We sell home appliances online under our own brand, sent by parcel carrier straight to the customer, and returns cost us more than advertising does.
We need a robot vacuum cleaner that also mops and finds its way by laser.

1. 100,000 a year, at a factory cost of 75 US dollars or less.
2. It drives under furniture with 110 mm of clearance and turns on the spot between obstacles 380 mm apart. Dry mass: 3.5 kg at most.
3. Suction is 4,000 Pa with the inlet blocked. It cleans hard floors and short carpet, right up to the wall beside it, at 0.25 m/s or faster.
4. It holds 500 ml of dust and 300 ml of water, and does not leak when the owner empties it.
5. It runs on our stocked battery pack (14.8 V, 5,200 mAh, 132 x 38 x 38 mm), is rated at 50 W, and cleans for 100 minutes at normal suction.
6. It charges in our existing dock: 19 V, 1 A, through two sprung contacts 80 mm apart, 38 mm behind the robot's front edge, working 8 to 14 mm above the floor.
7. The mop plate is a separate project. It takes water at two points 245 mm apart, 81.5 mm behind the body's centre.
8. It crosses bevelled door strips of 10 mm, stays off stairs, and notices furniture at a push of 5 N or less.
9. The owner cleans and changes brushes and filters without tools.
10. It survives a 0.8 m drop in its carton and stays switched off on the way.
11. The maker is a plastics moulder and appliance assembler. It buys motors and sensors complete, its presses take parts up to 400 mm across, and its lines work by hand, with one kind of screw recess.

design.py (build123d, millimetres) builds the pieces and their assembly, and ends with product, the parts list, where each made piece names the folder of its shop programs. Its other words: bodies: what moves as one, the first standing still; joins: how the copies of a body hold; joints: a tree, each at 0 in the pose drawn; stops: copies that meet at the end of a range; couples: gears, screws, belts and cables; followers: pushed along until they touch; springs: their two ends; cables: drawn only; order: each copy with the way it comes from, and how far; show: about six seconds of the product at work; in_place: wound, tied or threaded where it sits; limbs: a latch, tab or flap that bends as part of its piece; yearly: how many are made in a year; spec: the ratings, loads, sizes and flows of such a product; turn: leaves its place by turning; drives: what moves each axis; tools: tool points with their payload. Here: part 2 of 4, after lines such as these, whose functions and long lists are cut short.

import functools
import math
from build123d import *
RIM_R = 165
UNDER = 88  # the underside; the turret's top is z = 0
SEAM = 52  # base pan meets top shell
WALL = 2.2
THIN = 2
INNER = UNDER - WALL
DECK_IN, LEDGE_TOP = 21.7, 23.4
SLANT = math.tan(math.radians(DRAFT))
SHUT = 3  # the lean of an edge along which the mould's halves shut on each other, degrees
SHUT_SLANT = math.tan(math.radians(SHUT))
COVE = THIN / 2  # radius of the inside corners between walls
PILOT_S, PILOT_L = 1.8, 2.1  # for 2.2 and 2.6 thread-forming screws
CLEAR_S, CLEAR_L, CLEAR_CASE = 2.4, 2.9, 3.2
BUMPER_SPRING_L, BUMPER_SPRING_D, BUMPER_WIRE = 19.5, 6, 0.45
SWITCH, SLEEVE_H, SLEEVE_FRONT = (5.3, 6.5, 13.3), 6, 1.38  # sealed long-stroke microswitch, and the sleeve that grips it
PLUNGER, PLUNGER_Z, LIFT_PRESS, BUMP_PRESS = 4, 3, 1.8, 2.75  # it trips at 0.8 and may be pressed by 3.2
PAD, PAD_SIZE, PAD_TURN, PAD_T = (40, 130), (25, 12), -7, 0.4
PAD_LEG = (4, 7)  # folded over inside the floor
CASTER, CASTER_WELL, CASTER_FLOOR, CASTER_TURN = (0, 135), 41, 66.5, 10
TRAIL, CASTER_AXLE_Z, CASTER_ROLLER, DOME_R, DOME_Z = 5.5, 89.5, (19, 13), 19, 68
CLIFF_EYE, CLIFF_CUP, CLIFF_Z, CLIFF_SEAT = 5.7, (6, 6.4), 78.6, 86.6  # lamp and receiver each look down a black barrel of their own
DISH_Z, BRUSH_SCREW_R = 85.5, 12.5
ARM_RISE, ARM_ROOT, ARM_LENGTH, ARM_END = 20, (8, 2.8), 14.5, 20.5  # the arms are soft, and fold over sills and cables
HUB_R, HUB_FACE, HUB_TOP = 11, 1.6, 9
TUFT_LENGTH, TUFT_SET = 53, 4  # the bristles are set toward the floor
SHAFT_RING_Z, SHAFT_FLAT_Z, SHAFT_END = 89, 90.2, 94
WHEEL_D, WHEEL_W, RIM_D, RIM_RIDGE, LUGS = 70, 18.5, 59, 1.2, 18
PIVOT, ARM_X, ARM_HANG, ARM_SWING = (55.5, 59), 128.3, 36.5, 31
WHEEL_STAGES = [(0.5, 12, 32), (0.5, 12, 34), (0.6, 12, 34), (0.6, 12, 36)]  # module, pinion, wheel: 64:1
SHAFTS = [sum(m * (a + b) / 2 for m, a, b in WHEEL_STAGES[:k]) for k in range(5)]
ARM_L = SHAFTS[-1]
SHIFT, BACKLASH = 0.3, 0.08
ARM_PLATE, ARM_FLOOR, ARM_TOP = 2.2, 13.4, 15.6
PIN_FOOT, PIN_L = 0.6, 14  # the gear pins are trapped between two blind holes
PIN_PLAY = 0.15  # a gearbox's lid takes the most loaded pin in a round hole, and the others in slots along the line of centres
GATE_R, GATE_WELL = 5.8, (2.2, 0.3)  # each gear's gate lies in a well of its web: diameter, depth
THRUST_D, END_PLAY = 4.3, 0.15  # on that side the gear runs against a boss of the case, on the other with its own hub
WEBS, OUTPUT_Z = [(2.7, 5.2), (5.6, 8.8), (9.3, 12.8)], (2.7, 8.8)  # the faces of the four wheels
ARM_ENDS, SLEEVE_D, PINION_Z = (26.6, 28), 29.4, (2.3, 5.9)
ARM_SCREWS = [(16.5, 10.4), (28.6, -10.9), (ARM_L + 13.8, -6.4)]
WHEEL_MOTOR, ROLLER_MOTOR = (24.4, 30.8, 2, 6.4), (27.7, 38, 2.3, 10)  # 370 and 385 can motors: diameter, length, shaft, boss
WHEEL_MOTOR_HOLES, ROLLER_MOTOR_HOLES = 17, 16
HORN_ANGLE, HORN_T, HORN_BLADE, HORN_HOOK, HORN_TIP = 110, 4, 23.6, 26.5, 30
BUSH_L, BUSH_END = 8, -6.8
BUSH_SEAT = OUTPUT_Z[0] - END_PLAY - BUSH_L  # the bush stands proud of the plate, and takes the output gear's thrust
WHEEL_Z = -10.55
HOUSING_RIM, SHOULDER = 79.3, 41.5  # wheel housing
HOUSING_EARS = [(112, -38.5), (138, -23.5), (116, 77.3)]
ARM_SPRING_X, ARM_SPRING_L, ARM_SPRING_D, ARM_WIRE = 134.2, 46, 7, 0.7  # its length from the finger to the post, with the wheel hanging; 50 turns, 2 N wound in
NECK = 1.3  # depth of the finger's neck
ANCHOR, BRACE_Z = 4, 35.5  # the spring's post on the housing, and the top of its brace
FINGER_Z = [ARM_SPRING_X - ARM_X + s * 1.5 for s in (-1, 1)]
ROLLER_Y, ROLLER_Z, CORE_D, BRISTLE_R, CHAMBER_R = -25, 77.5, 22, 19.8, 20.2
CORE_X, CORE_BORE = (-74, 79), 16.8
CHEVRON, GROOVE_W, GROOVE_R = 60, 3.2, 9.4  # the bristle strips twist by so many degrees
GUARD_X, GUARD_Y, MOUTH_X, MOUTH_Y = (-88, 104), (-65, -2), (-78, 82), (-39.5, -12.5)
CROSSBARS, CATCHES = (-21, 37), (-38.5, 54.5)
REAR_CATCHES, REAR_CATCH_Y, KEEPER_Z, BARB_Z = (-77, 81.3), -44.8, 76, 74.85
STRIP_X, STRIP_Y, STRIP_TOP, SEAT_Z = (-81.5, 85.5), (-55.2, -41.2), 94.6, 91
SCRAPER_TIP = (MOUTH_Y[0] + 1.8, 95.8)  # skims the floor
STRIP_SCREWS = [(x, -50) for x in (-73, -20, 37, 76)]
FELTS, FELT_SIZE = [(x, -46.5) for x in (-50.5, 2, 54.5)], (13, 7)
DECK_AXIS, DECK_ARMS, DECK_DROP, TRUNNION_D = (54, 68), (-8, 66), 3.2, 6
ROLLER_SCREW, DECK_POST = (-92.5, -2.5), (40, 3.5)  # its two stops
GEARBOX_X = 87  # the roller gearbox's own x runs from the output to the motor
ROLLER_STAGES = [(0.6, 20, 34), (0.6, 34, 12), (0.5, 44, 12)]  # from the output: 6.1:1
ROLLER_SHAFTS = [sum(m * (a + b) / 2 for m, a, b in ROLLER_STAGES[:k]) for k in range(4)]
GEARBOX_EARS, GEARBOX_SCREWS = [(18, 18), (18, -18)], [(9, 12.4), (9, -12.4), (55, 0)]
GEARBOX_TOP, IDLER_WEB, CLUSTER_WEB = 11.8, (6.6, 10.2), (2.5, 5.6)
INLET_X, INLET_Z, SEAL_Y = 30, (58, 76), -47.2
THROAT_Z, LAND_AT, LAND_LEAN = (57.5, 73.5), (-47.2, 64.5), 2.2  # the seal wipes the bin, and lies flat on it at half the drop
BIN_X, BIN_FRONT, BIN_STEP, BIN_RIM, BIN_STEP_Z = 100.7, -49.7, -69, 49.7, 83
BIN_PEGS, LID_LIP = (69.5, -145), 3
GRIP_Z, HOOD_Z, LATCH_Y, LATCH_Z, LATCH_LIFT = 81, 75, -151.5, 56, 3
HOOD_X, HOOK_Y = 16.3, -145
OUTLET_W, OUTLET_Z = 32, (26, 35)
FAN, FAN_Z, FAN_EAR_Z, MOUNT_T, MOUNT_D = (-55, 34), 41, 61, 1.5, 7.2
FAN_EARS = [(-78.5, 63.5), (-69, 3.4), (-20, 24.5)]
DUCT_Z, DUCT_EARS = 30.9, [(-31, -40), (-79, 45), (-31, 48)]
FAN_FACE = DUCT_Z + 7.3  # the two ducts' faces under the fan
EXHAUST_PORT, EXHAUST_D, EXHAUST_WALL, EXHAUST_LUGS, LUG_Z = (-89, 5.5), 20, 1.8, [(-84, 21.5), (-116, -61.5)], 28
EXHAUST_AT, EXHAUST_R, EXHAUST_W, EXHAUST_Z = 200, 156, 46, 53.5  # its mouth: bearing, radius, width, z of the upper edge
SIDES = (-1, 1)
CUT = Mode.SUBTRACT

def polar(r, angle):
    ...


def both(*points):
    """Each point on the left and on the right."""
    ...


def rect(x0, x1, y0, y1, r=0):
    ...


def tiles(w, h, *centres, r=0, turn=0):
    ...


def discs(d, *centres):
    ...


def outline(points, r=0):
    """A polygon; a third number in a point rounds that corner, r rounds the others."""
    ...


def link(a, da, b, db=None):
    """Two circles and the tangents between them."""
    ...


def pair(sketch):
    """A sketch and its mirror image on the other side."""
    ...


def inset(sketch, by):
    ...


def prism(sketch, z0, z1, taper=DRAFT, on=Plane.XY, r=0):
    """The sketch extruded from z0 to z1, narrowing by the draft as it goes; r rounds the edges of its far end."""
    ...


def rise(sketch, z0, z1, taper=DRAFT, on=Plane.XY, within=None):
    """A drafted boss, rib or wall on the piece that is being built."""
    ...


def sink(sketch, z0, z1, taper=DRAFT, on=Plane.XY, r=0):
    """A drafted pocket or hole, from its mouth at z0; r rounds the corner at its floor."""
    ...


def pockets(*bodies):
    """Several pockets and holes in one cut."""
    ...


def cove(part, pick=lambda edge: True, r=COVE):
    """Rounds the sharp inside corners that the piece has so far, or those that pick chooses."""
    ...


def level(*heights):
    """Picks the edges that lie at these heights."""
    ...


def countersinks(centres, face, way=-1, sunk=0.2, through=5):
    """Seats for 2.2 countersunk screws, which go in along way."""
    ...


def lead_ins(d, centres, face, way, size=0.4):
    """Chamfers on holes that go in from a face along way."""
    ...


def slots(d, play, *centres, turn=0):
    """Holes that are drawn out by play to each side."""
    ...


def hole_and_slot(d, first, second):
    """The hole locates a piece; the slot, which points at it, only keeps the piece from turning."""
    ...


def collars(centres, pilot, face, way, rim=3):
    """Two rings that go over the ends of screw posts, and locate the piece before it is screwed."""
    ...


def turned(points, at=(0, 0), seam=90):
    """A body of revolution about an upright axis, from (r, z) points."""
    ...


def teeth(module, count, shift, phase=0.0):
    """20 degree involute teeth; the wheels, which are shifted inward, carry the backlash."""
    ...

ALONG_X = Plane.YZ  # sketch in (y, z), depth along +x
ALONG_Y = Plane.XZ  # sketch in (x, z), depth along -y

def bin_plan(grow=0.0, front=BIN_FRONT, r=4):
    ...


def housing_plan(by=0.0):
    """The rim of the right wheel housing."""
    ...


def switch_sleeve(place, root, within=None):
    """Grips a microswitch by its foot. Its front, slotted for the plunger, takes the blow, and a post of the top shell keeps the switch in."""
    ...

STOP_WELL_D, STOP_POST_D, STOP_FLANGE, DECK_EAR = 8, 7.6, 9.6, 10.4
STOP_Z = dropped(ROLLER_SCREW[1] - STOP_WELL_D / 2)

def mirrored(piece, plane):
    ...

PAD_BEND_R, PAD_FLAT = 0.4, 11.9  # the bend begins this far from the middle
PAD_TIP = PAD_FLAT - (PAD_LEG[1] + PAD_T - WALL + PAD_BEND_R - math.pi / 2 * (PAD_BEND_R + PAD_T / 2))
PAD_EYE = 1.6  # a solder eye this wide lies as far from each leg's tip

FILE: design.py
def make_charging_pad(folded=True):
    """Its legs are folded over inside the floor after fitting; the die makes them straight."""
    r, outer, reach, floor = PAD_BEND_R, PAD_BEND_R + PAD_T, PAD_FLAT + PAD_BEND_R + PAD_T, PAD_T - WALL
    leg = [(reach, floor - PAD_T, outer), (PAD_TIP, floor - PAD_T), (PAD_TIP, floor), (reach - PAD_T, floor, r)] if folded else [(reach, -PAD_LEG[1]), (reach - PAD_T, -PAD_LEG[1])]
    right = [(reach, PAD_T, outer), *leg, (reach - PAD_T, 0, r)]
    with BuildPart() as p:
        rise(tiles(*PAD_SIZE, r=1.5) - tiles(2.4, PAD_LEG[0] + 1.6, *both((PAD_SIZE[0] / 2, 0))), 0, PAD_T, 0)
        rise(outline(right + [(-q[0], *q[1:]) for q in right[::-1]]), -PAD_LEG[0] / 2, PAD_LEG[0] / 2, 0, ALONG_Y)
        if folded:
            sink(discs(PAD_EYE, *both((PAD_TIP + PAD_EYE, 0))), floor, floor - PAD_T, 0)
        else:
            sink(discs(PAD_EYE, (0, PAD_EYE - PAD_LEG[1])), -reach - 1, reach + 1, 0, ALONG_X)
    return p.part


def make_cliff_window():
    """A cup over one lamp or receiver; the board holds it down in its barrel."""
    w, h = CLIFF_CUP
    with BuildPart() as p:
        rise(tiles(w + 0.1, h + 0.1, r=0.7), CLIFF_Z, CLIFF_SEAT)
        rise(tiles(w - 1.2, h - 1.2, r=0.5), CLIFF_SEAT, UNDER - 0.4, 0)
        sink(tiles(4.1, 4.5, r=1.2), CLIFF_Z, CLIFF_SEAT - 0.6)
    return p.part


# ---- Caster
def make_caster_body():
    top, floor = CASTER_AXLE_Z + 6.5, CASTER_AXLE_Z - CASTER_ROLLER[0] / 2 - 0.8
    dome = lambda by, low: turned([(0, top - by), (DOME_R - 0.35 - by, top - by, 11 - by), (DOME_R - by, low), (0, low)])
    pocket = tiles(CASTER_ROLLER[0] + 1.6, CASTER_ROLLER[1] + 1.2, (TRAIL, 0), r=2)
    with BuildPart() as p:
        add(dome(0, DOME_Z) - dome(1.8, DOME_Z - 1))
        rise(inset(pocket, -1.8), top + 1, floor - 1.8, within=dome(0.6, 60))
        rise(discs(8), floor - 1.2, CASTER_FLOOR + 1.2)
        cove(p.part)
        sink(pocket, top + 1, floor, r=COVE)
        sink(discs(4.1), CASTER_FLOOR + 1.2, 76, 0)
        lead_ins(4.1, [(0, 0)], CASTER_FLOOR + 1.2, 1, 0.3)
        sink(discs(2.96, (TRAIL, CASTER_AXLE_Z)), -20, 12.2, 0, ALONG_Y)
    return p.part


def make_caster_roller():
    r, w = CASTER_ROLLER[0] / 2, CASTER_ROLLER[1] / 2
    with BuildPart() as p:
        with BuildSketch(Plane.XZ):
            with BuildLine():
                ThreePointArc((r - 2, -w), (r, 0), (r - 2, w))
                Polyline((r - 2, w), (r - 3.3, w), (r - 3.5, 1), (3.2, 1), (3, w + 0.2), (1.66, w + 0.2), (1.58, 0),
                         (1.66, -w - 0.2), (3, -w - 0.2), (3.2, -1), (r - 3.5, -1), (r - 3.3, -w), (r - 2, -w))
            make_face()
        revolve(axis=Axis.Z)
    return p.part


STEM_GROOVE, STEM_KNURL = (53.2, 53.85), (CASTER_FLOOR + 1.6, 75)
STEM = [(0, 51.8), (1.7, 51.8), (2, 52.1), (2, CASTER_FLOOR), (3.5, CASTER_FLOOR), (3.5, CASTER_FLOOR + 1.2), (2.08, CASTER_FLOOR + 1.2),
        (2.08, 75.2), (1.7, 75.6), (0, 75.6)]


def make_caster_stem():
    with BuildPart() as p:
        add(turned(STEM))
        sink(discs(6) - discs(3.2), *STEM_GROOVE, 0)
    return p.part


PIN_KNURL = (-11.4, -7.4)
CASTER_PIN = [(0, -11.8), (1.53, -11.8), (1.53, -7.2), (1.47, -6.9), (1.47, 11.9), (1.2, 12.2), (0, 12.2)]


def make_caster_pin():
    with BuildPart() as p:
        add(turned(CASTER_PIN))
    return p.part


# ---- Side brushes
def arm_frame(k):
    """On the axis of a side brush's arm, z outward along it."""
    return Plane(Rot(0, 0, 120 * k) * Pos(ARM_ROOT[0], 0, ARM_ROOT[1]) * Rot(0, 90 - ARM_RISE, 0))


def d_section(d, flat):
    return discs(d) - rect(flat, d, -d, d)


TUFT_D, TUFT_DEPTH = 4.2, 7
BRUSH_FLANGE = (16, 3.2)  # of the core: diameter, height


def make_brush_core():
    """The hard middle of a side brush. It slips onto the shaft's flat and over its O-ring by hand; the holes key the soft hub."""
    d, z = BRUSH_FLANGE
    with BuildPart() as p:
        rise(discs(d) - discs(2.4, *[polar(6, 60 * k + 30) for k in range(6)]), z, z + 1.2, 0)
        for end in (-0.3, SHAFT_END - UNDER + 1.3):
            rise(discs(8), z, end)
        sink(d_section(5.2, 1.62), -0.3, SHAFT_END - UNDER + 0.1)
        sink(discs(5.1), -0.3, SHAFT_FLAT_Z - UNDER + 0.1, 0)
        lead_ins(5.1, [(0, 0)], -0.3, 1, 0.5)
    return p.part


def make_brush_hub():
    core = make_brush_core()
    sections = [(-2, 7), (6, 3.9), (ARM_LENGTH + 1, 3.05)]  # along the arm, and its half width there
    with BuildPart() as p:
        with BuildSketch(Plane.XZ):
            with BuildLine():
                Polyline((0, HUB_TOP), (0, HUB_FACE), (HUB_R, HUB_FACE), (HUB_R, 5))
                TangentArc((0, HUB_TOP), (HUB_R, 5), tangent=(1, 0))
            make_face()
        revolve(axis=Axis.Z)
        for k in range(3):
            arm = Solid.make_loft([arm_frame(k).location * Pos(0, 0, along) * Rot(0, 0, 90) * Wire([Edge.make_ellipse(wide, 3)]) for along, wide in sections])
            add(arm & prism(Rot(0, 0, 120 * k) * rect(0, ARM_END, -10, 10), HUB_FACE, 20, 0))
            sink(discs(TUFT_D), ARM_LENGTH - TUFT_DEPTH, ARM_LENGTH + 2, 0, arm_frame(k))
        add(core, mode=CUT)
        sink(discs(6), HUB_FACE, SHAFT_END - UNDER + 0.5, 0)
    return p.part


def make_bristle_tuft():
    strands = [(0, 0)] + [polar(1.36, 60 * k) for k in range(6)]  # bundles of bristles
    lean = TUFT_LENGTH * math.tan(math.radians(TUFT_SET))
    with BuildPart() as p:
        rise(discs(TUFT_D), -TUFT_DEPTH, 2, 0)
        add([Solid.make_cone(0.64, 1.4, TUFT_LENGTH - 1.5, Plane((x, y, 1.5), z_dir=(x * 1.3 - lean, y * 2.4, TUFT_LENGTH))) for x, y in strands])
    return p.part


def make_felt_washer():
    with BuildPart() as p:
        rise(discs(14) - discs(5.2), 0, 2, 0)
    return p.part


def make_brush_gearmotor():
    face = DISH_Z - WALL
    with BuildPart() as p:
        add(turned([(0, face - 14), (16, face - 14, 1), (16, face, 0.5), (4, face), (4, face + 2), (0, face + 2)]))
        add(turned([(0, 46), (3, 46), (3, 47), (12.2, 47, 1), (12.2, face - 14), (0, face - 14)]))
        rise(tiles(0.5, 2, *both((8, 0))), 47, 44, 0)
        sink(discs(5.1), face + 2, face - 10, 0)
        sink(discs(2.5, *both((BRUSH_SCREW_R, 0))), face, face - 5, 0)
    return p.part


def make_brush_shaft():
    with BuildPart() as p:
        add(turned([(0, 73.5), (2.5, 73.5), (2.5, SHAFT_END - 0.5), (2, SHAFT_END), (0, SHAFT_END)]))
        sink(rect(1.5, 3, -3, 3), SHAFT_FLAT_Z, 96, 0)
        sink(discs(6) - discs(3.1), SHAFT_RING_Z - 0.8, SHAFT_RING_Z + 0.8, 0)
    return p.part


def make_o_ring(bore, cord):
    with BuildPart() as p:
        Torus((bore + cord) / 2, cord / 2)
    return p.part


# ---- Wheel modules
def arm_plan(by=0.0):
    return link((0, 0), ARM_ENDS[0] - 2 * by, (ARM_L, 0), ARM_ENDS[1] - 2 * by)


def horn_plan():
    """The lever's blade, which meets the stops and presses the lift switch."""
    h = HORN_T / 2
    return Rot(0, 0, HORN_ANGLE) * outline([(12, -h - 1), (15, -h), (HORN_BLADE, -h), (HORN_BLADE, h), (12, h)])


def finger_plan():
    """The finger on the blade: 3 x 4, which the spring's 5.6 eye passes over, with a neck in its front face, where the eye pulls."""
    h = HORN_T / 2
    return Rot(0, 0, HORN_ANGLE) * outline([(HORN_BLADE - 1, 0.1 - h), (HORN_TIP, 0.1 - h), (HORN_TIP, h - 1), (HORN_TIP - 1, h - 0.1), (HORN_HOOK + 0.9, h - 0.1),
                                            (HORN_HOOK + 0.6, h - NECK), (HORN_HOOK - 0.6, h - NECK), (HORN_HOOK - 1.4, h - 0.1), (HORN_BLADE - 1, h - 0.1)])


GEAR_PINS = [(x, 0) for x in SHAFTS[1:4]]


def pin_holes(hole, boss, slotted, floor):
    """A lid's blind seats for the gear pins: a round hole from the face of its boss, and slots along the line of centres."""
    end = PIN_FOOT + PIN_L + 0.1
    sink(discs(2.04, hole), boss, end, 0)
    lead_ins(2.04, [hole], boss, 1, 0.3)
    sink(slots(2.04, PIN_PLAY, *slotted), floor, end, 0)
    sink(slots(2.64, PIN_PLAY, *slotted), floor, floor + 0.4, 45)


def thrust_bosses(pins, floor, webs):
    """Keep the gears' gated faces off the floor; the pins pass through them freely."""
    for pin, (face, _) in zip(pins, webs):
        rise(discs(THRUST_D, pin) - discs(2.1, pin), floor, face - END_PLAY)


def make_arm_case_right():
    thrust = WEBS[2][1] + END_PLAY
    with BuildPart() as p:
        rise(arm_plan(), ARM_PLATE, ARM_TOP)
        fillet(p.edges().group_by(Axis.Z)[-1], 1.4)
        rise(horn_plan(), ARM_PLATE, ARM_TOP - 0.5)
        rise(finger_plan(), *FINGER_Z, 0)
        rise(discs(7.4, *ARM_SCREWS), ARM_PLATE, ARM_TOP)
        sink(arm_plan(1.8), ARM_PLATE, ARM_FLOOR, r=COVE)
        for x, y in ARM_SCREWS:  # the plate's three posts pilot the case onto its pins
            sink(link((x, y), 4.8, (min(x, ARM_L + 9), y * 0.65)), ARM_PLATE, ARM_FLOOR)
        countersinks(ARM_SCREWS, ARM_TOP, through=WALL)
        add(turned([(0, ARM_TOP), (6, ARM_TOP), (6, ARM_TOP + 0.5), (4, ARM_TOP + 0.5), (4, 18.2), (3.6, 18.6), (0, 18.6)]))  # trunnion
        sink(discs(4.4), ARM_FLOOR, 16.8)
        rise(discs(THRUST_D, GEAR_PINS[2]), ARM_FLOOR, thrust)
        pin_holes(GEAR_PINS[2], thrust, GEAR_PINS[:2], ARM_FLOOR)
        sink(discs(3.6, (ARM_L, 0)), ARM_FLOOR, ARM_TOP, 0)
        lead_ins(3.6, [(ARM_L, 0)], ARM_FLOOR, 1)
    return p.part


def make_arm_case_left():
    return mirrored(make_arm_case_right(), Plane.XZ)


def make_arm_plate_right():
    axle = [(ARM_L, 0)]
    with BuildPart() as p:
        rise(arm_plan() + discs(7.4, *ARM_SCREWS) + discs(SLEEVE_D), 0, ARM_PLATE, 0)
        add(turned([(12.3, 0), (SLEEVE_D / 2, 0), (14.45, -21.7), (13.85, -21.7), (13.85, -24.2), (13.55, -24.6), (12.6, -24.6)], seam=180))  # motor sleeve and journal
        add([turned([(0, ARM_PLATE), (2.3, ARM_PLATE), (2.18, ARM_FLOOR - 0.4), (1.8, ARM_FLOOR), (0, ARM_FLOOR)], c) for c in ARM_SCREWS])
        sink(discs(PILOT_S, *ARM_SCREWS), ARM_FLOOR, 5.5)
        rise(discs(12, *axle), 0, BUSH_END)
        sink(discs(7.96, *axle), ARM_PLATE, BUSH_SEAT, 0)  # the bush stops on a shoulder
        sink(discs(6, *axle), BUSH_SEAT, BUSH_END, 0)
        sink(discs(WHEEL_MOTOR[3] + 0.2) + discs(2.7, (0, WHEEL_MOTOR_HOLES / 2), (0, -WHEEL_MOTOR_HOLES / 2)), 0, ARM_PLATE, 0)
        sink(discs(1.98, *GEAR_PINS), ARM_PLATE, PIN_FOOT, 0)
        thrust_bosses(GEAR_PINS[:2], ARM_PLATE, WEBS)
        lead_ins(7.96, axle, ARM_PLATE, -1)
        lead_ins(WHEEL_MOTOR[3] + 0.2, [(0, 0)], 0, 1)
    return p.part


def make_arm_plate_left():
    return mirrored(make_arm_plate_right(), Plane.XZ)


def gate_well(face, way):
    sink(discs(GATE_WELL[0], (GATE_R, 0)), face, face + way * GATE_WELL[1], 10)


def cluster(wheel, web, pinion, pinion_end, wall):
    """A wheel and a pinion in one, running on a 2 mm pin. Pinion and hub point at the wall; the wheel's other face has the gate."""
    middle = sum(web) / 2
    way = 1 if wall > middle else -1
    (gated, back), hub_end = web[::way], wall - way * END_PLAY
    with BuildPart() as p:
        rise(teeth(*wheel, -SHIFT, 0.5), *web, 0)
        if pinion:
            rise(teeth(*pinion, SHIFT), back, pinion_end, 0)
        rise(discs(THRUST_D), middle, hub_end)
        for end in (gated, hub_end):
            sink(discs(2.1 + abs(end - middle) / 48), end, middle)
        lead_ins(2.1, [(0, 0)], min(gated, hub_end), 1, 0.3)
        gate_well(gated, way)
    return p.part


def pinion_on(shaft, module, count):
    """Pressed onto a motor's knurled shaft."""
    with BuildPart() as p:
        rise(teeth(module, count, SHIFT), *PINION_Z, 0)
        sink(discs(shaft - 0.05), *PINION_Z, 0)
        lead_ins(shaft - 0.05, [(0, 0)], PINION_Z[0], 1, 0.3)
    return p.part


def make_motor_pinion():
    return pinion_on(WHEEL_MOTOR[2], *WHEEL_STAGES[0][:2])


def make_first_gear():
    return cluster(WHEEL_STAGES[0][::2], WEBS[0], WHEEL_STAGES[1][:2], 9, ARM_FLOOR)


def make_second_gear():
    return cluster(WHEEL_STAGES[1][::2], WEBS[1], WHEEL_STAGES[2][:2], 13, ARM_FLOOR)


def make_third_gear():
    return cluster(WHEEL_STAGES[2][::2], WEBS[2], WHEEL_STAGES[3][:2], 2.6, ARM_PLATE)


def make_output_gear():
    gated, back = OUTPUT_Z
    with BuildPart() as p:
        rise(teeth(*WHEEL_STAGES[3][::2], -SHIFT, 0.5), gated, back, 0)
        sink(discs(15.6) - discs(9.4), back, 5.2, 2)
        gate_well(gated, 1)
        sink(discs(4.64), gated, back, 0)
        lead_ins(4.64, [(0, 0)], gated, 1)
    return p.part


AXLE_KNURLS = [(-16.3, -10.5), (2.8, 7.8)]
HUB_GROOVE, CLIP_GROOVE = (4, -10, -8.5), (3.2, 8.85, 9.5)  # the hub is moulded into knurl and groove; a clip keeps the gear, and so the wheel, on
AXLE = [(0, -17), (2.2, -17), (2.48, -16.7), (2.48, 2.2), (2.35, 2.4), (2.35, 8), (2, 8.4), (2, 11), (1.75, 11.3), (1.75, 15), (1.45, 15.3), (0, 15.3)]


def make_axle():
    with BuildPart() as p:
        add(turned(AXLE))
        for d, *sides in (HUB_GROOVE, CLIP_GROOVE):
            sink(discs(6) - discs(d), *sides, 0)
    return p.part


HUB_SIDES = (WHEEL_Z - WHEEL_W / 2 + 0.4, WHEEL_Z + WHEEL_W / 2)


def wheel_rim():
    """The hub's outside: a ridge and six splines lock the tyre that is moulded onto it."""
    (face, back), r = HUB_SIDES, RIM_D / 2
    with BuildPart() as p:
        add(turned([(0, face), (r - 0.1, face), (r, WHEEL_Z - 1), (r + RIM_RIDGE, WHEEL_Z - 1), (r + RIM_RIDGE, WHEEL_Z + 1), (r, WHEEL_Z + 1), (r - 0.1, back), (0, back)]))
        with BuildSketch() as splines:
            with PolarLocations(r - 0.3, 6, 30):
                Rectangle(2.2, 2)
        rise(splines.sketch, WHEEL_Z, back - 3)
    return p.part


def make_wheel_hub():
    (face, back), rim, axle = HUB_SIDES, wheel_rim(), make_axle()
    with BuildPart() as p:
        add(rim)
        sink(discs(RIM_D - 3.8), back, face + THIN)
        rise(discs(10.4), face + 1, BUSH_END - 0.2)
        for k in range(3):
            rise(Rot(0, 0, 60 * k) * tiles(RIM_D - 2, 1.3), face + 1, -8)
        cove(p.part, lambda edge: math.hypot((edge @ 0.5).X, (edge @ 0.5).Y) < RIM_D / 2 - 1, 0.8)
        add(axle, mode=CUT)
    return p.part


def make_tyre():
    root, pitch, half, rim = WHEEL_D / 2 - 2.3, 360 / LUGS, WHEEL_W / 2, wheel_rim()
    with BuildPart() as p:
        for way, phase in ((1, 0), (-1, 0.5)):  # two staggered rows of block lugs
            with BuildSketch() as row:
                Circle(root)
                with PolarLocations(root, LUGS, pitch * phase):
                    Trapezoid(8.6, 4.6, 72, rotation=-90)
                Circle(WHEEL_D / 2, mode=Mode.INTERSECT)
            rise(row.sketch, WHEEL_Z, WHEEL_Z + way * half)
            with BuildSketch() as pockets:
                with PolarLocations(root - 0.6, LUGS, pitch * phase):
                    RectangleRounded(1.8, 4.4, 0.5)
            sink(pockets.sketch, WHEEL_Z + way * half, WHEEL_Z + way * (half - 2.8), 0)
        add(rim, mode=CUT)
        sink(discs(RIM_D - 0.2), WHEEL_Z - half, HUB_SIDES[0], 0)
    return p.part


def arm_point(r, side, turn=0.0):
    """(y, z) of a point on the horn, r from the pivot and side toward the rear, with the arm turned in."""
    lean = HORN_ANGLE - 90 - ARM_HANG + turn
    return PIVOT[0] + r * math.sin(math.radians(lean)) - side * math.cos(math.radians(lean)), PIVOT[1] - r * math.cos(math.radians(lean)) - side * math.sin(math.radians(lean))


SPRING_Y, SPRING_Z = arm_point(HORN_TIP, HORN_T / 2 - 0.1)[0], arm_point(HORN_HOOK, NECK - HORN_T / 2)[1]  # the spring is drawn without its two eyes
LIFT_SWITCH = (142.1, arm_point(22.9, HORN_T / 2 + 0.9)[0] + 1 - PLUNGER + LIFT_PRESS, SHOULDER - SWITCH[2] / 2)
LIFT_SWITCHES = [Pos(*p) for p in both(LIFT_SWITCH)]


def journal_slots(grow=0.0):
    """The forks that take the arm's two journals; their edges lean, since the mould's halves shut along them."""
    fork = lambda d: link(PIVOT, d + 2 * grow, (PIVOT[0], 95), d + 2 * grow + 2 * (95 - PIVOT[1]) * SHUT_SLANT)
    return [prism(fork(28), 100, 108, 0, ALONG_X), prism(fork(8.3), 143, 150, 0, ALONG_X)]


ANCHOR_Y = SPRING_Y - ARM_SPRING_L
ANCHOR_BACK = ANCHOR_Y - ANCHOR


def anchor_window(grow=0.0):
    """The opening in the housing's roof under the barb of the spring's anchor."""
    front, span = ANCHOR_BACK + 0.25, (SHOULDER + THIN + 0.5, SPRING_Z - 2 - grow)
    return prism(tiles(3.5 + 2 * grow, 4.4 + 2 * grow, (ARM_SPRING_X, front)), *span, SHUT) & prism(tiles(10, 10, (ARM_SPRING_X, front + grow - 5)), *span)


def make_wheel_housing_right():
    axle_in = (PIVOT[0] - ARM_L * math.cos(math.radians(ARM_HANG - ARM_SWING)), PIVOT[1] + ARM_L * math.sin(math.radians(ARM_HANG - ARM_SWING)))
    hood = lambda by: prism(discs(WHEEL_D + 7 - 2 * by, axle_in), 100, 135, 0, ALONG_X) & prism(rect(103.8 + by, 130.4 - by, -40, 60), HOUSING_RIM, 20) & prism(tiles(400, 400), 0, 50, 0)
    wheel_room = hood(THIN).solid()
    with BuildPart() as p:
        rise(housing_plan(), HOUSING_RIM, SHOULDER)
        add(hood(0) & prism(tiles(400, 400), 0, SHOULDER + 1, 0))
        with BuildSketch() as ears:
            for x, y in HOUSING_EARS:
                add(link((x, y), 8.2, (x, y + (4.5 if y < 0 else -4.5)), 9))
        rise(ears.sketch, HOUSING_RIM, HOUSING_RIM - WALL, 0)
        sink(housing_plan(THIN), HOUSING_RIM, SHOULDER + THIN, r=COVE)
        add(wheel_room.fillet(COVE, wheel_room.edges().filter_by(GeomType.LINE, reverse=True)), mode=CUT)
        cove(p.part, lambda edge: level(SHOULDER)(edge) and (edge @ 0.5).Y > 0)
        add(journal_slots(), mode=CUT)
        sink(hole_and_slot(CLEAR_L, *HOUSING_EARS[::2]) + discs(CLEAR_L, HOUSING_EARS[1]), HOUSING_RIM, HOUSING_RIM - 3, 0)
        collars(HOUSING_EARS[::2], PILOT_L, HOUSING_RIM, 1)
        # the horn's slot, whose ends stop the arm
        out, home = arm_point(18.7, HORN_T / 2)[0], arm_point(18.7, -HORN_T / 2, ARM_SWING)[0]
        sink(rect(130.1, 144, out, home), SHOULDER, SHOULDER + THIN + COVE, 0)
        # spring anchor, braced by a web to the hood and a cheek behind it, with a barb that keeps the loop on
        rise(rect(ARM_SPRING_X - ANCHOR / 2, ARM_SPRING_X + ANCHOR / 2, ANCHOR_BACK, ANCHOR_Y + 0.05, 1), SHOULDER + 0.5, SPRING_Z - 5)
        web, cheek = rect(129.3, ARM_SPRING_X + 3, ANCHOR_BACK, ANCHOR_BACK + THIN), rect(ARM_SPRING_X + 1.2, ARM_SPRING_X + 3, ANCHOR_BACK - 5, ANCHOR_BACK + THIN)
        rise(web + cheek, SHOULDER + 0.5, BRACE_Z)
        add(anchor_window(), mode=CUT)
        rise(tiles(2, 2.2, (ARM_SPRING_X, ANCHOR_BACK - 0.1)), SPRING_Z - 2, SPRING_Z - 5, 0)
        switch_sleeve(LIFT_SWITCHES[1], SHOULDER + 0.5)
    return p.part


def make_wheel_housing_left():
    return mirrored(make_wheel_housing_right(), Plane.YZ)


def coil(d, wire, length):
    with BuildPart() as p:
        rise(discs(d) - discs(d - 2 * wire), 0, length, 0)
    return p.part


def make_arm_spring():
    return coil(ARM_SPRING_D, ARM_WIRE, ARM_SPRING_L)


def make_bumper_spring():
    return coil(BUMPER_SPRING_D, BUMPER_WIRE, BUMPER_SPRING_L)

def can_motor(d, length, shaft, boss, holes, tail=0.0):
    """A brushed motor's can, face on z = 0, with two M2.5 holes and its solder tags."""
    bore, r = shaft / 2 + 0.05, boss / 2
    with BuildPart() as p:
        add(turned([(bore, -length - 1.5), (r, -length - 1.5), (r, -length), (d / 2, -length, 0.6), (d / 2, 0, 1), (r, 0), (r, 1.6), (bore, 1.6)]))
        add(turned([(0, 3 - length), (d / 2 - 4.5, 3 - length), (d / 2 - 4.5, -5), (0, -5)]), mode=CUT)
        sink(discs(2.5, (0, holes / 2), (0, -holes / 2)), 0, -4, 0)
        rise(tiles(0.5, 2, *both((d / 2 - 3, 0))), -length, -length - 3, 0)
        if tail:  # encoder board with its Hall sensor and socket
            rise(discs(d - 0.4) - discs(6), -length - 1.5, -length - 3, 0)
            rise(rect(-2, 2, 8, 10) + rect(-5, 5, -11, -7.5), -length - 3, -length - tail, 0)
    return p.part


def armature(d, length, shaft, tail=0.0):
    r, end = shaft / 2, -length - max(tail, 1)
    with BuildPart() as p:
        add(turned([(0, end), (r, end), (r, 3.5 - length), (d / 2 - 5, 3.5 - length), (d / 2 - 5, -5.5), (r, -5.5), (r, PINION_Z[1]), (0, PINION_Z[1])]))
        if tail:  # eight-pole magnet disc
            rise(discs(14), -length - 3.8, -length - tail, 0)
    return p.part


def make_microswitch():
    t, depth, w = SWITCH
    with BuildPart() as p:
        rise(rect(-t / 2, t / 2, -depth, 0), -w / 2, w / 2, 0)
        sink(discs(2.1, (0, PLUNGER_Z)), 0, 5.4, 0, ALONG_Y)
        rise(tiles(0.9, 0.4, (0, -5), (0, -1)), depth, depth + 3, 0, ALONG_Y)
    return p.part


def make_switch_plunger():
    with BuildPart() as p:
        add(Pos(0, 0, PLUNGER_Z) * Rot(-90, 0, 0) * turned([(0, -2), (1, -2), (1, PLUNGER, 0.95), (0, PLUNGER)]))
    return p.part


# ---- Roller unit
GEARBOX = Plane((GEARBOX_X, ROLLER_Y, ROLLER_Z), x_dir=(0, 1, -1), z_dir=(1, 0, 0))
ROLLER = Plane((0, ROLLER_Y, ROLLER_Z), x_dir=(0, 1, -1), z_dir=(1, 0, 0))
GEARBOX_LUGS = [tuple(GEARBOX.from_local_coords((*e, 0)))[1:] for e in GEARBOX_EARS]


def passage(sketch, mouth, end, beyond=1.0, on=ALONG_Y):
    """A drafted side opening from mouth to end, carried on outward past its mouth."""
    return prism(inset(sketch, -beyond * SLANT), mouth + math.copysign(beyond, mouth - end), end, on=on)


def air_window(z, mouth, end, beyond=1.0):
    """The passage from the roller into the bin."""
    return passage(rect(-INLET_X, INLET_X, *z, 3), -mouth, -end, beyond)


LAND = Pos(0, *LAND_AT) * Rot(90 + LAND_LEAN, 0, 0)


def throat(beyond=1.0):
    """The housing's air passage, and the room behind the seal's land."""
    return air_window(THROAT_Z, SEAL_Y - 1, -28, beyond).fuse(prism(tiles(2 * INLET_X + 14.4, 32), 0, beyond + 1, 0, Plane(LAND)))


def gearbox_bore():
    return prism(discs(14.7, (ROLLER_Y, ROLLER_Z)) + rect(ROLLER_Y - 4.1, ROLLER_Y + 4.1, ROLLER_Z, 95), GEARBOX_X + 1, 84, 0, ALONG_X)


def core_keys(grow=0.0):
    """Two ribs in the core's bore, which the plugs' slots take."""
    return tiles(3.2 + 8 * grow, 2 + 2 * grow, *both((CORE_BORE / 2 + 0.2, 0)))


def core_bores(beyond=1.0):
    return [passage(discs(CORE_BORE) - core_keys(), end, sum(CORE_X) / 2 + s, beyond, Plane.XY) for end, s in zip(CORE_X, SIDES)]


def catch_notches(grow=0.0):
    return prism(tiles(13.4 + grow, 6.8, *[(x, GUARD_Y[1] - 2.63) for x in CATCHES]), INNER + 0.1, 71.5 - grow, SHUT)


def catch_windows(beyond=1.0):
    return [passage(rect(x - 3.6, x + 3.6, 71.5, KEEPER_Z), -SEAL_Y, -REAR_CATCH_Y - 2, beyond) for x in REAR_CATCHES]


def stop_slots():
    """They let the deck's ears rise and fall on the stops."""
    return [link((x, y), 5.7, (x, y - 0.7)) for x, y in (ROLLER_SCREW, DECK_POST)]


def trunnion_heads():
    """The room for the arms' heads; its rear face leans, since the mould's halves shut there."""
    (y, z), h = DECK_AXIS, 12
    return prism(outline([(y - 5 - h * SHUT_SLANT, z + h), (y - 5 + h * SHUT_SLANT, z - h), (y + 30, z - h), (y + 30, z + h)]), -130, 130, 0, ALONG_X)


def make_roller_housing():
    outer, (axis_y, axis_z), front = CHAMBER_R + THIN, DECK_AXIS, GUARD_Y[1]
    trough = lambda r, lean: discs(2 * r, (ROLLER_Y, ROLLER_Z)) - rect(-60, 10, ROLLER_Z, 110) + outline(
        [(ROLLER_Y - r, ROLLER_Z), (ROLLER_Y + r, ROLLER_Z), (ROLLER_Y + r + lean, INNER), (ROLLER_Y - r - lean, INNER)])
    ends = lambda x0: prism(rect(x0, 120, -80, 40), ROLLER_Z, 40) + prism(rect(x0, 120, -80, 40), ROLLER_Z, 90)
    bore = link((ROLLER_Y, ROLLER_Z), 2 * CHAMBER_R, (ROLLER_Y, ROLLER_Z + 50), 2 * CHAMBER_R + 1.2)
    chamber = (prism(bore, -90, 90, 0, ALONG_X) & prism(rect(-85.4, 85, -80, 40), INNER, 40)).solid()
    with BuildPart() as p:
        rise(trough(outer, -0.1), -90, GEARBOX_X, 0, ALONG_X, ends(-87.3))
        for end in (LAND_AT[1] - 15.5, LAND_AT[1] + 15.5):  # the seal's land
            rise(rect(-INLET_X - 7, INLET_X + 7, SEAL_Y - 1, SEAL_Y + 2.8), ROLLER_Z, end)
        rise(rect(-INLET_X - 2.3, INLET_X + 2.3, SEAL_Y + 1.5, ROLLER_Y), ROLLER_Z, THROAT_Z[0] - 2.4)
        # two trailing arms of T section, each with a trunnion, and two ears for the stops
        for s, x in zip(SIDES, DECK_ARMS):
            rise(rect(x - 1.4, x + 1.4, -9, axis_y - 4), ROLLER_Z, axis_z - 3.5)
            rise(rect(x - 4, x + 4, -4, axis_y - 8), ROLLER_Z, ROLLER_Z - THIN, 0)
            for end in (axis_z - 4.5, ROLLER_Z):
                rise(rect(x - 2, x + 2, axis_y - 6, axis_y + 4.5), axis_z, end, within=trunnion_heads())
            add(Pos(x, axis_y, axis_z) * Rot(0, 90 * s, 0) * turned([(0, 0), (TRUNNION_D / 2, 0), (TRUNNION_D / 2, 6.5), (TRUNNION_D / 2 - 0.4, 6.9), (0, 6.9)]))
        rise(link(ROLLER_SCREW, DECK_EAR - 0.4, (-85, -10), 9.6) + tiles(DECK_EAR, DECK_EAR, ROLLER_SCREW, r=2.5) + link(DECK_POST, DECK_EAR, (DECK_POST[0], -4), 10.6), ROLLER_Z, ROLLER_Z - WALL, 0)
        rise(tiles(18, 4.4, *[(x, front + 0.2) for x in CATCHES]), KEEPER_Z, KEEPER_Z + 3, 0)  # keepers of the guard's front catches
        for y, z in GEARBOX_LUGS:
            rise(rect(GEARBOX_X - 6, GEARBOX_X + 1, y - 2.8 - (z > 70), y + 2.8), max(z + 2.8, 57), z - 2.8)
        add(chamber.fillet(COVE, [e for e in chamber.edges() if abs((e @ 0.5).X) > 80 and not level(INNER)(e)]), mode=CUT)
        # cradle of the idle end cap
        rise(rect(-86, -79.5, ROLLER_Y - 9.8, ROLLER_Y + 9.8) - rect(-84.6, -79, ROLLER_Y - 8.1, ROLLER_Y + 8.1), 56.8, ROLLER_Z + 4,
             within=prism(trough(outer - 0.7, 0), -90, 0, 0, ALONG_X))
        rise(rect(-86, -79.5, ROLLER_Y - 0.9, ROLLER_Y + 0.9), 56.5, ROLLER_Z - 8)
        pockets(throat(), catch_notches(), *catch_windows(), gearbox_bore(), *[prism(slot, ROLLER_Z, ROLLER_Z - 3, 0) for slot in stop_slots()])
        sink(discs(PILOT_S, *GEARBOX_LUGS), GEARBOX_X, GEARBOX_X - 5, 0, ALONG_X)
        split(bisect_by=ALONG_X.offset(GEARBOX_X), keep=Keep.BOTTOM)
    return p.part


def make_deck_stop():
    """Screwed to the floor through the deck's left ear; the square flange cannot turn beside the housing."""
    face = ROLLER_Z - WALL
    with BuildPart() as p:
        rise(tiles(STOP_FLANGE, STOP_FLANGE, r=1), face, face - 1.8, 0)
        rise(discs(5.3), face, STOP_Z)
        sink(discs(PILOT_L), STOP_Z, face - 1.8)
        lead_ins(PILOT_L, [(0, 0)], STOP_Z, -1, 0.3)
    return p.part


def gearbox_plan(by=0.0):
    with BuildSketch() as s:
        add(link((0, 0), 16.4 - 2 * by, (ROLLER_SHAFTS[1], 0), 25.4 - 2 * by))
        add(link((ROLLER_SHAFTS[1], 0), 25.4 - 2 * by, (ROLLER_SHAFTS[3], 0), 27.4 - 2 * by))
    return s.sketch


ROLLER_PINS = [(x, 0) for x in ROLLER_SHAFTS[1:3]]


def make_roller_gearbox():
    motor = ROLLER_SHAFTS[3]
    with BuildPart() as p:
        rise(gearbox_plan(), 0, GEARBOX_TOP)
        rise(discs(5.4, *GEARBOX_SCREWS[:2]), 0, GEARBOX_TOP)
        sink(gearbox_plan(1.2), GEARBOX_TOP, THIN, r=0.6)
        rise(discs(5, GEARBOX_SCREWS[2]), THIN, GEARBOX_TOP, within=prism(gearbox_plan(0.5), 0, 20, 0))
        rise(link(GEARBOX_EARS[0], 6.6, (18, 11.5), 8) + link(GEARBOX_EARS[1], 6.6, (18, -11.5), 8), 0, THIN, 0)
        rise(discs(14.5), 0, -3, 0)
        sink(discs(11.35), THIN, -3)
        lead_ins(11.35, [(0, 0)], THIN, -1, 0.3)
        sink(discs(ROLLER_MOTOR[3] + 0.2, (motor, 0)) + discs(2.7, *[(motor, s * ROLLER_MOTOR_HOLES / 2) for s in SIDES]) + discs(CLEAR_S, *GEARBOX_EARS), 0, THIN, 0)
        sink(discs(1.97, *ROLLER_PINS), THIN, PIN_FOOT, 0)
        thrust_bosses(ROLLER_PINS, THIN, (IDLER_WEB, CLUSTER_WEB))
        sink(discs(PILOT_S, *GEARBOX_SCREWS), GEARBOX_TOP, 3)
    return p.part


def make_gearbox_cover():
    top = GEARBOX_TOP + THIN
    with BuildPart() as p:
        rise(gearbox_plan() + discs(6.4, *GEARBOX_SCREWS), GEARBOX_TOP, top, 0)
        rise(discs(12.4), GEARBOX_TOP, GEARBOX_TOP + 4.7)
        sink(discs(8.95), GEARBOX_TOP, GEARBOX_TOP + 3.6)
        sink(discs(7), GEARBOX_TOP + 3, GEARBOX_TOP + 5, 0)
        rise(discs(5, *ROLLER_PINS), top, PIN_FOOT + PIN_L + 1.1)
        pin_holes(ROLLER_PINS[0], GEARBOX_TOP, ROLLER_PINS[1:], GEARBOX_TOP)
        lead_ins(8.95, [(0, 0)], GEARBOX_TOP, 1)
        countersinks(GEARBOX_SCREWS, top)
    return p.part


def make_roller_pinion():
    return pinion_on(ROLLER_MOTOR[2], *ROLLER_STAGES[2][::2])


def make_roller_cluster():
    return cluster(ROLLER_STAGES[2][:2], CLUSTER_WEB, ROLLER_STAGES[1][::2], 11, GEARBOX_TOP)


def make_roller_idler():
    return cluster(ROLLER_STAGES[1][:2], IDLER_WEB, None, None, GEARBOX_TOP)


def make_roller_socket():
    with BuildPart() as p:
        rise(teeth(*ROLLER_STAGES[0][:2], SHIFT), 6.2, 10.6, 0)
        add(turned([(0, -4), (5.2, -4), (5.5, -3.6), (5.58, THIN + 0.2), (6.35, THIN + 0.2), (6.4, 6.2), (0, 6.2)]))  # the shoulder keeps it in mesh
        add(turned([(0, 10), (2.7, 10), (2.7, GEARBOX_TOP - 0.4), (2.02, GEARBOX_TOP - 0.4), (2.02, 15), (1.7, 15.4), (0, 15.4)]))
        sink(tiles(6.7, 6.7, r=0.3), -4, 8)
    return p.part


def chevron_band(width, outer):
    """The foot of a bristle strip, or its groove: a chevron with sides parallel to x, the way that it is pressed in."""
    (x0, x1), side = CORE_X, CORE_D / 2 * math.sin(math.radians(CHEVRON / 2))
    line = [(side, x0), (-side, (x0 + x1) / 2), (side, x1)]
    band = outline([(y - width / 2, z) for y, z in line] + [(y + width / 2, z) for y, z in line[::-1]])
    return prism(band, 2, 14, 0, ALONG_X) & turned([(GROOVE_R, x0), (outer, x0), (outer, x1), (GROOVE_R, x1)], seam=180)


def make_roller_core():
    with BuildPart() as p:
        rise(discs(CORE_D), *CORE_X, 0)
        add(core_bores(), mode=CUT)
        pockets(*[Rot(0, 0, 90 * k) * chevron_band(GROOVE_W, CORE_D / 2 + 1) for k in range(4)])
    return p.part


def make_bristle_row():  # a chevron of tufts on its backing
    middle, reach = sum(CORE_X) / 2, (CORE_X[1] - CORE_X[0]) / 2 - 2
    section = Rot(0, 0, -CHEVRON / 2) * ((outline([(0, 0), polar(30, -16), polar(30, 16)]) & discs(2 * BRISTLE_R)) - discs(CORE_D + 0.04))
    slits = [(middle + 5.1 * k, 0.7) for k in range(-14, 15) if k and min(abs(middle + 5.1 * k - x) for x in CROSSBARS) > 4.5] + [(x, 4.4) for x in CROSSBARS]
    with BuildPart() as p:
        add([Solid.extrude_linear_with_rotation(Pos(0, 0, middle) * section.face(), (0, 0, middle), (0, 0, way * reach), way * CHEVRON) for way in SIDES])
        add([turned([(13.5, x - w / 2), (25, x - w / 2), (25, x + w / 2), (13.5, x + w / 2)], seam=200) for x, w in slits], mode=CUT)
        add(chevron_band(GROOVE_W + 0.04, CORE_D / 2 + 0.1))
    return p.part


def end_plug(end, way):
    """A hair shield with a slotted cup that is pressed into the core's end, and a rim that traps the ends of the bristle strips."""
    z, r = lambda d: end + way * d, CORE_BORE / 2
    add(turned([(0, z(1.5)), (12.5, z(1.5)), (12.5, z(-1.7)), (CORE_D / 2 + 0.4, z(-1.7)), (CORE_D / 2 + 0.12, z(0)), (r + 0.04, z(0)), (r - 0.04, z(-7.5)), (r - 0.4, z(-8)),
                (r - 1.6, z(-8)), (r - 1.8, z(-0.4)), (0, z(-0.4))]))
    sink(core_keys(0.18) & discs(CORE_BORE + 1), z(-8), z(0))


def make_drive_plug():
    with BuildPart() as p:
        end_plug(CORE_X[1], 1)
        rise(tiles(6.5, 6.5, r=0.4), CORE_X[1] + 1.5, GEARBOX_X + 0.3, 1.5)
        sink(discs(3), CORE_X[1] - 0.4, GEARBOX_X - 1.5)
    return p.part


IDLE_BEARING_X = -82.7


def make_idle_plug():
    x = IDLE_BEARING_X
    with BuildPart() as p:
        end_plug(CORE_X[0], -1)
        add(turned([(0, x), (1.7, x), (2.02, x + 0.4), (2.02, x + 4), (2.6, x + 4), (2.7, CORE_X[0] - 1), (0, CORE_X[0] - 1)]))
    return p.part


def make_end_cap():
    x = IDLE_BEARING_X
    with BuildPart() as p:
        rise(tiles(16, 16, r=2), x + 4.2, x - 1.6)
        sink(discs(8.95), x + 4.2, x)
        sink(discs(7), x, x - 0.5, 0)
        lead_ins(8.95, [(0, 0)], x + 4.2, -1)
        sink(discs(2.6, *[polar(7.7, 45 + 90 * k) for k in range(4)]), x + 4.2, x)
    return p.part


def mouth_openings(grow=0.0):
    edges = [MOUTH_X[0] - 1.3, *CROSSBARS, MOUTH_X[1] + 1.3]
    with BuildSketch() as s:
        for a, b in zip(edges, edges[1:]):
            add(rect(a + 1.3 - grow, b - 1.3 + grow, MOUTH_Y[0] - 1.6 - grow, MOUTH_Y[1] + grow, 1))
    return prism(s.sketch, INNER - 1, 97)


BARB = 1.25
FRONT_CLIPS, REAR_CLIPS = [(x, GUARD_Y[1], 1, 9.4) for x in CATCHES], [(x, REAR_CATCH_Y, -1, 6.6) for x in REAR_CATCHES]  # x, face, way, width at the root


def catch_taper(x, y, way, width, back=2.0, grow=0.0):
    """A catch narrows toward its tip, and so does the steel that reaches down to its barb."""
    top = SEAT_Z + 1
    half, out = width / 2 + (top - INNER - 0.5) * SHUT_SLANT + grow, BARB + 0.1 + (top - BARB_Z) * SHUT_SLANT + grow
    return prism(tiles(2 * half, 2 * out + 10, (x, y - way * 5)), top, 70, SHUT) & prism(tiles(20, 10, (x, y + way * (5 - back))), top, 70, 0)


def barb_windows():
    """The mould reaches the rear catches' barbs through these; the scraper covers them."""
    behind = prism(rect(*GUARD_X, GUARD_Y[0], REAR_CATCH_Y - 0.02), SEAT_Z + 1, INNER - 0.5)
    return [catch_taper(*clip) & behind for clip in REAR_CLIPS]


def make_roller_guard():
    (x0, x1), (y0, y1), (m0, m1) = GUARD_X, GUARD_Y, MOUTH_Y
    with BuildPart() as p:
        rise(rect(x0, x1, y0, y1, 4) + rect(-6, 22, y1 - 1, y1 + 4, 1), INNER, UNDER, 0)
        hump = outline([(-53, UNDER - 1), (-52.8, SEAT_Z), (m0 + 0.6, SEAT_Z), (m0 + 5, 94.4), (m1 + 1.5, 94.4, 2), (-4.6, UNDER), (-4.6, UNDER - 1)])
        rise(hump, STRIP_X[0] - 2, STRIP_X[1] + 2, 0, ALONG_X, prism(rect(STRIP_X[0] - 0.5, STRIP_X[1] + 0.5, -70, 10), UNDER - 1, 96, 6))
        sink(discs(2 * CHAMBER_R, (ROLLER_Y, ROLLER_Z)), MOUTH_X[0] + 0.2, MOUTH_X[1] - 0.2, 0, ALONG_X)
        bars = outline([(m0 - 2.5, SEAT_Z - 1.6), (m0 - 2.5, SEAT_Z), (m0 + 0.6, SEAT_Z), (m0 + 6, 95, 8), (m1 - 3, 95, 8), (m1 + 1, 94.3), (m1 + 1, 92.4), (m1 - 3, 93.2, 6), (m0 + 6.6, 93.2, 6), (m0 + 1.5, SEAT_Z - 1.6)])
        for x in CROSSBARS:
            rise(bars, x - 1.6, x + 1.6, 0, ALONG_X)
        add(mouth_openings(), mode=CUT)
        sink(rect(MOUTH_X[0] - 1, MOUTH_X[1] + 1, -51, -45, 1) - discs(5.2, *STRIP_SCREWS), INNER, SEAT_Z - THIN, 1)
        rise(discs(4.4, *STRIP_SCREWS), SEAT_Z, SEAT_Z + 1, 0)  # the strip is screwed down onto these
        sink(discs(PILOT_S, *STRIP_SCREWS), SEAT_Z + 1, INNER)
        # two catches in front and two behind hook into the housing; their 40 degree backs let go at about 30 N on the tab
        sink(tiles(1.2, 4.4, *[(x + s * 5.4, y1 - 1.8) for x in CATCHES for s in SIDES]), INNER, UNDER + 2.8, 0)
        sink(tiles(12, 4.4, *[(x, y1 - 1.8) for x in CATCHES]), UNDER - 0.7, UNDER + 2.8, 0)
        pockets(*barb_windows())
        catch = [(-1.45, INNER + 0.5), (0.02, INNER + 0.5), (0.14, KEEPER_Z + 0.15), (BARB, BARB_Z), (BARB, BARB_Z - 0.45), (-0.2, 72.3), (-1.25, 72.3)]
        for x, y, way, width in FRONT_CLIPS + REAR_CLIPS:
            rise(outline([(y + way * out, z) for out, z in catch]), x - 5, x + 5, 0, ALONG_X, catch_taper(x, y, way, width))
        rise(tiles(1.4, 7, (-84.5, -11), (84.1, -11)), INNER, INNER - 3, 0)  # locate it between the housing's ends
    return p.part


def make_scraper():
    front, (y, z), foot = MOUTH_Y[0], SCRAPER_TIP, SEAT_Z + 1.2  # the foot is squeezed to 1
    with BuildPart() as p:
        rise(outline([(-52.6, SEAT_Z), (front - 0.2, SEAT_Z), (y, z), (y - 0.8, z + 0.2), (front - 1.5, SEAT_Z + 2.5), (front - 1.5, foot), (-52.6, foot)]),
             STRIP_X[0] + 1.5, STRIP_X[1] - 1.5, 0, ALONG_X)
        sink(tiles(4.6, 9.2, *[(x, y - 2.3) for x, y in STRIP_SCREWS], r=2.2), SEAT_Z, foot, 0)
    return p.part


def make_clamp_strip():
    y0, y1 = STRIP_Y
    with BuildPart() as p:
        rise(outline([(y0 - 0.4, UNDER + 0.2), (y0, STRIP_TOP, 2), (y1, STRIP_TOP, 0.6), (y1, SEAT_Z + 1), (y0 + 1.9, SEAT_Z + 1), (y0 + 1.7, UNDER + 0.2)]),
             *STRIP_X, 0, ALONG_X, prism(rect(*STRIP_X, -70, -30), UNDER, 96, 1))
        sink(tiles(FELT_SIZE[0] + 0.4, FELT_SIZE[1] + 0.4, *FELTS, r=1.4), STRIP_TOP, STRIP_TOP - 0.5, 0)
        countersinks(STRIP_SCREWS, STRIP_TOP, sunk=0.6, through=3)
    return p.part


def pad_of(sketch, t):
    with BuildPart() as p:
        rise(sketch, 0, t, 0)
    return p.part


def make_felt_pad():
    return pad_of(tiles(*FELT_SIZE, r=1.2), 1.2)


# ---- Air path
SEAL_T = 4  # foam, squeezed by 25 to 38% within the play of the bin's latch
EXHAUST_MOUTH = Rot(0, 0, EXHAUST_AT) * Pos(EXHAUST_R, 0, (DECK_IN + SEAM) / 2) * Rot(0, -SHUT, 0) * ALONG_X.location


def make_inlet_seal():
    """Soft pile felt, which slides on the bin's face as the deck floats."""
    return pad_of(tiles(2 * INLET_X + 11, 29, r=5) - tiles(2 * INLET_X + 1, 19, r=3), 3.5)


def make_outlet_seal():
    h = OUTLET_Z[1] - OUTLET_Z[0]
    return pad_of(tiles(OUTLET_W + 8.4, h + 8.4, r=4) - tiles(OUTLET_W, h, r=2), SEAL_T)


def make_fan_seal():
    return pad_of(discs(37) - discs(27), SEAL_T)


def make_exhaust_seal():
    return pad_of(discs(EXHAUST_D + 8) - discs(EXHAUST_D), SEAL_T)


def make_exhaust_foam():
    """Coarse and open: it quiets the air, which passes it at 7 m/s."""
    return pad_of(tiles(EXHAUST_W, SEAM - DECK_IN - 0.6, r=1), 6)


def exhaust_channel(by):
    """The way from the fan past the left wheel housing, shallow under the fan and deep behind the wheel; moved in by a wall."""
    side = lambda r, s: tuple((Rot(0, 0, EXHAUST_AT) * Pos(r, s * EXHAUST_W / 2)).position)[:2]
    flare = [side(EXHAUST_R + 10, -1), side(EXHAUST_R + 10, 1), side(EXHAUST_R - 8, 1), (-104.2, -46.8)]
    shallow = outline([(-76, -46.8, 8), (-76, 18.8, 5), (-103.2, 18.8, 5), (-103.2, -24.5), side(135, -1), *flare])
    deep = outline([(-88, -46.8), (-88, -34.4), (-131, -34.4), side(EXHAUST_R - 8, -1), *flare])
    return [prism(inset(plan, by) if by else plan, DECK_IN, end - by) for plan, end in ((shallow, FAN_FACE), (deep, EXHAUST_Z))]


def make_exhaust_duct():
    """A trough that the top shell's deck closes; it opens out from 314 to 1270 square mm."""
    with BuildPart() as p:
        add(exhaust_channel(0))
        pockets(*exhaust_channel(EXHAUST_WALL))
        split(bisect_by=Plane(EXHAUST_MOUTH), keep=Keep.BOTTOM)
        cove(p.part)
        rise(discs(8.6, *EXHAUST_LUGS), DECK_IN, LUG_Z + THIN)
        pockets(prism(discs(5.6, *EXHAUST_LUGS), DECK_IN, LUG_Z), prism(discs(CLEAR_S, *EXHAUST_LUGS), LUG_Z, LUG_Z + THIN, 0))
        lead_ins(5.6, EXHAUST_LUGS, DECK_IN, 1)
        sink(discs(EXHAUST_D, EXHAUST_PORT), FAN_FACE, FAN_FACE - 2, 0)
    return p.part


def duct_bore(beyond=1.0):
    return passage(tiles(34.4, 11.2, (FAN[0], DUCT_Z), r=2.5), -SEAL_Y, -FAN[1] - 16, beyond)


def make_fan_duct():
    body, land = rect(FAN[0] - 19, FAN[0] + 19, SEAL_Y, FAN[1] + 18.5, 0), rect(FAN[0] - 20.5, FAN[0] + 20.5, SEAL_Y, SEAL_Y + THIN)
    with BuildPart() as p:
        for way in SIDES:
            rise(body, DUCT_Z, DUCT_Z + way * 7.3)
            rise(land, DUCT_Z, DUCT_Z + way * 8.8)
        with BuildSketch() as ears:
            for x, y in DUCT_EARS:
                add(link((x, y), 7.9, (x + (5 if x < FAN[0] else -5), y), 8.2))
        rise(ears.sketch, DUCT_Z, DUCT_Z - THIN, 0)
        add(duct_bore(), mode=CUT)
        collars(DUCT_EARS[:2], PILOT_S, DUCT_Z - THIN, -1)
        sink(discs(26, FAN), FAN_FACE, DUCT_Z + 4, 0)
        sink(hole_and_slot(CLEAR_S, *DUCT_EARS[:2]) + discs(CLEAR_L, DUCT_EARS[2]), DUCT_Z, DUCT_Z - THIN, 0)
    return p.part


def make_fan_scroll():
    bend = (-80, 16)
    scroll = lambda by: discs(60 - 2 * by, (FAN[0] - 0.5, FAN[1] + 2)) + link((-73.5, 33), 22 - 2 * by, bend) + link(bend, 22.1 - 2 * by, EXHAUST_PORT, 26 - 2 * by)
    with BuildPart() as p:
        rise(scroll(0), FAN_Z, FAN_EAR_Z, 0)
        with BuildSketch() as ears:
            for ear in FAN_EARS:
                add(link(ear, 11.5, ((ear[0] * 3 + FAN[0]) / 4, (ear[1] * 3 + FAN[1]) / 4), 13))
        rise(ears.sketch, FAN_EAR_Z - THIN, FAN_EAR_Z, 0)
        sink(scroll(1.5), FAN_Z + 3, FAN_EAR_Z - 1.5, 0)
        add(turned([(0, FAN_EAR_Z), (19, FAN_EAR_Z), (19, 75, 2), (0, 75)], FAN))  # brushless motor with its driver
        rise(tiles(5, 10, (FAN[0] + 20.5, FAN[1])), 68, 73, 0)
        sink(discs(26, FAN) + discs(EXHAUST_D, EXHAUST_PORT), FAN_Z, FAN_Z + 3, 0)
        sink(discs(3.1, FAN), FAN_EAR_Z - 2, 73, 0)
        sink(discs(MOUNT_D, *FAN_EARS), FAN_EAR_Z - THIN, FAN_EAR_Z, 0)
    return p.part


def make_fan_impeller():
    with BuildPart() as p:
        add(turned([(0, 50), (3, 50), (7, 56.5), (25, 56.5), (25, 58), (1.5, 58), (1.5, 72.8), (0, 72.8)]))
        add(turned([(13, FAN_Z + 3.5), (14, FAN_Z + 3.5), (25, 49), (25, 50), (13, FAN_Z + 5.3)]))
        with BuildSketch() as blades:
            with PolarLocations(18, 9):
                Rectangle(14, 0.9, rotation=-48)
        rise(blades.sketch, FAN_Z + 2, 57, 0, within=turned([(12, FAN_Z + 4.3), (14, FAN_Z + 4.3), (24.8, 49.4), (24.8, 57), (12, 57)]))
    return p.part


def make_fan_mount():
    """Half a grommet; the screw seats on the post, and squeezes each flange by 0.25."""
    with BuildPart() as p:
        add(turned([(2.75, -THIN / 2), (MOUNT_D / 2, -THIN / 2), (MOUNT_D / 2, 0), (5, 0), (5, MOUNT_T + 0.25), (2.75, MOUNT_T + 0.25)]))
    return p.part


# ---- Bin and tank
def grip_plan(grow=0.0):
    return outline([(-29 - grow, -124 + grow, 8 + grow), (29 + grow, -124 + grow, 8 + grow), (48 + grow, -175), (-48 - grow, -175)])


def button_notch(grow=0.0):
    return prism(rect(-HOOD_X - 0.6 - grow, HOOD_X + 0.6 + grow, -170, -160), BIN_RIM - 1, HOOD_Z + LATCH_LIFT + grow)


def peg_posts(grow=0.0):
    """Two posts that grow out of the bin's rear wall."""
    return pair(link(BIN_PEGS, 7 + 2 * grow, (BIN_PEGS[0] * 1.03, BIN_PEGS[1] * 1.03), 9 + 2 * grow))


def bin_mouth(by):
    """The bin's inner wall at its rim, round the posts and the latch's pocket, moved in."""
    room = bin_plan(-THIN - by, BIN_FRONT - THIN - by, max(2 - by, 0.5)) & discs(2 * (RIM_R - THIN - by))
    return room - peg_posts(by - 0.4) - rect(-22.2 - by, 22.2 + by, -180, by - 139.8, 3.7 + by)
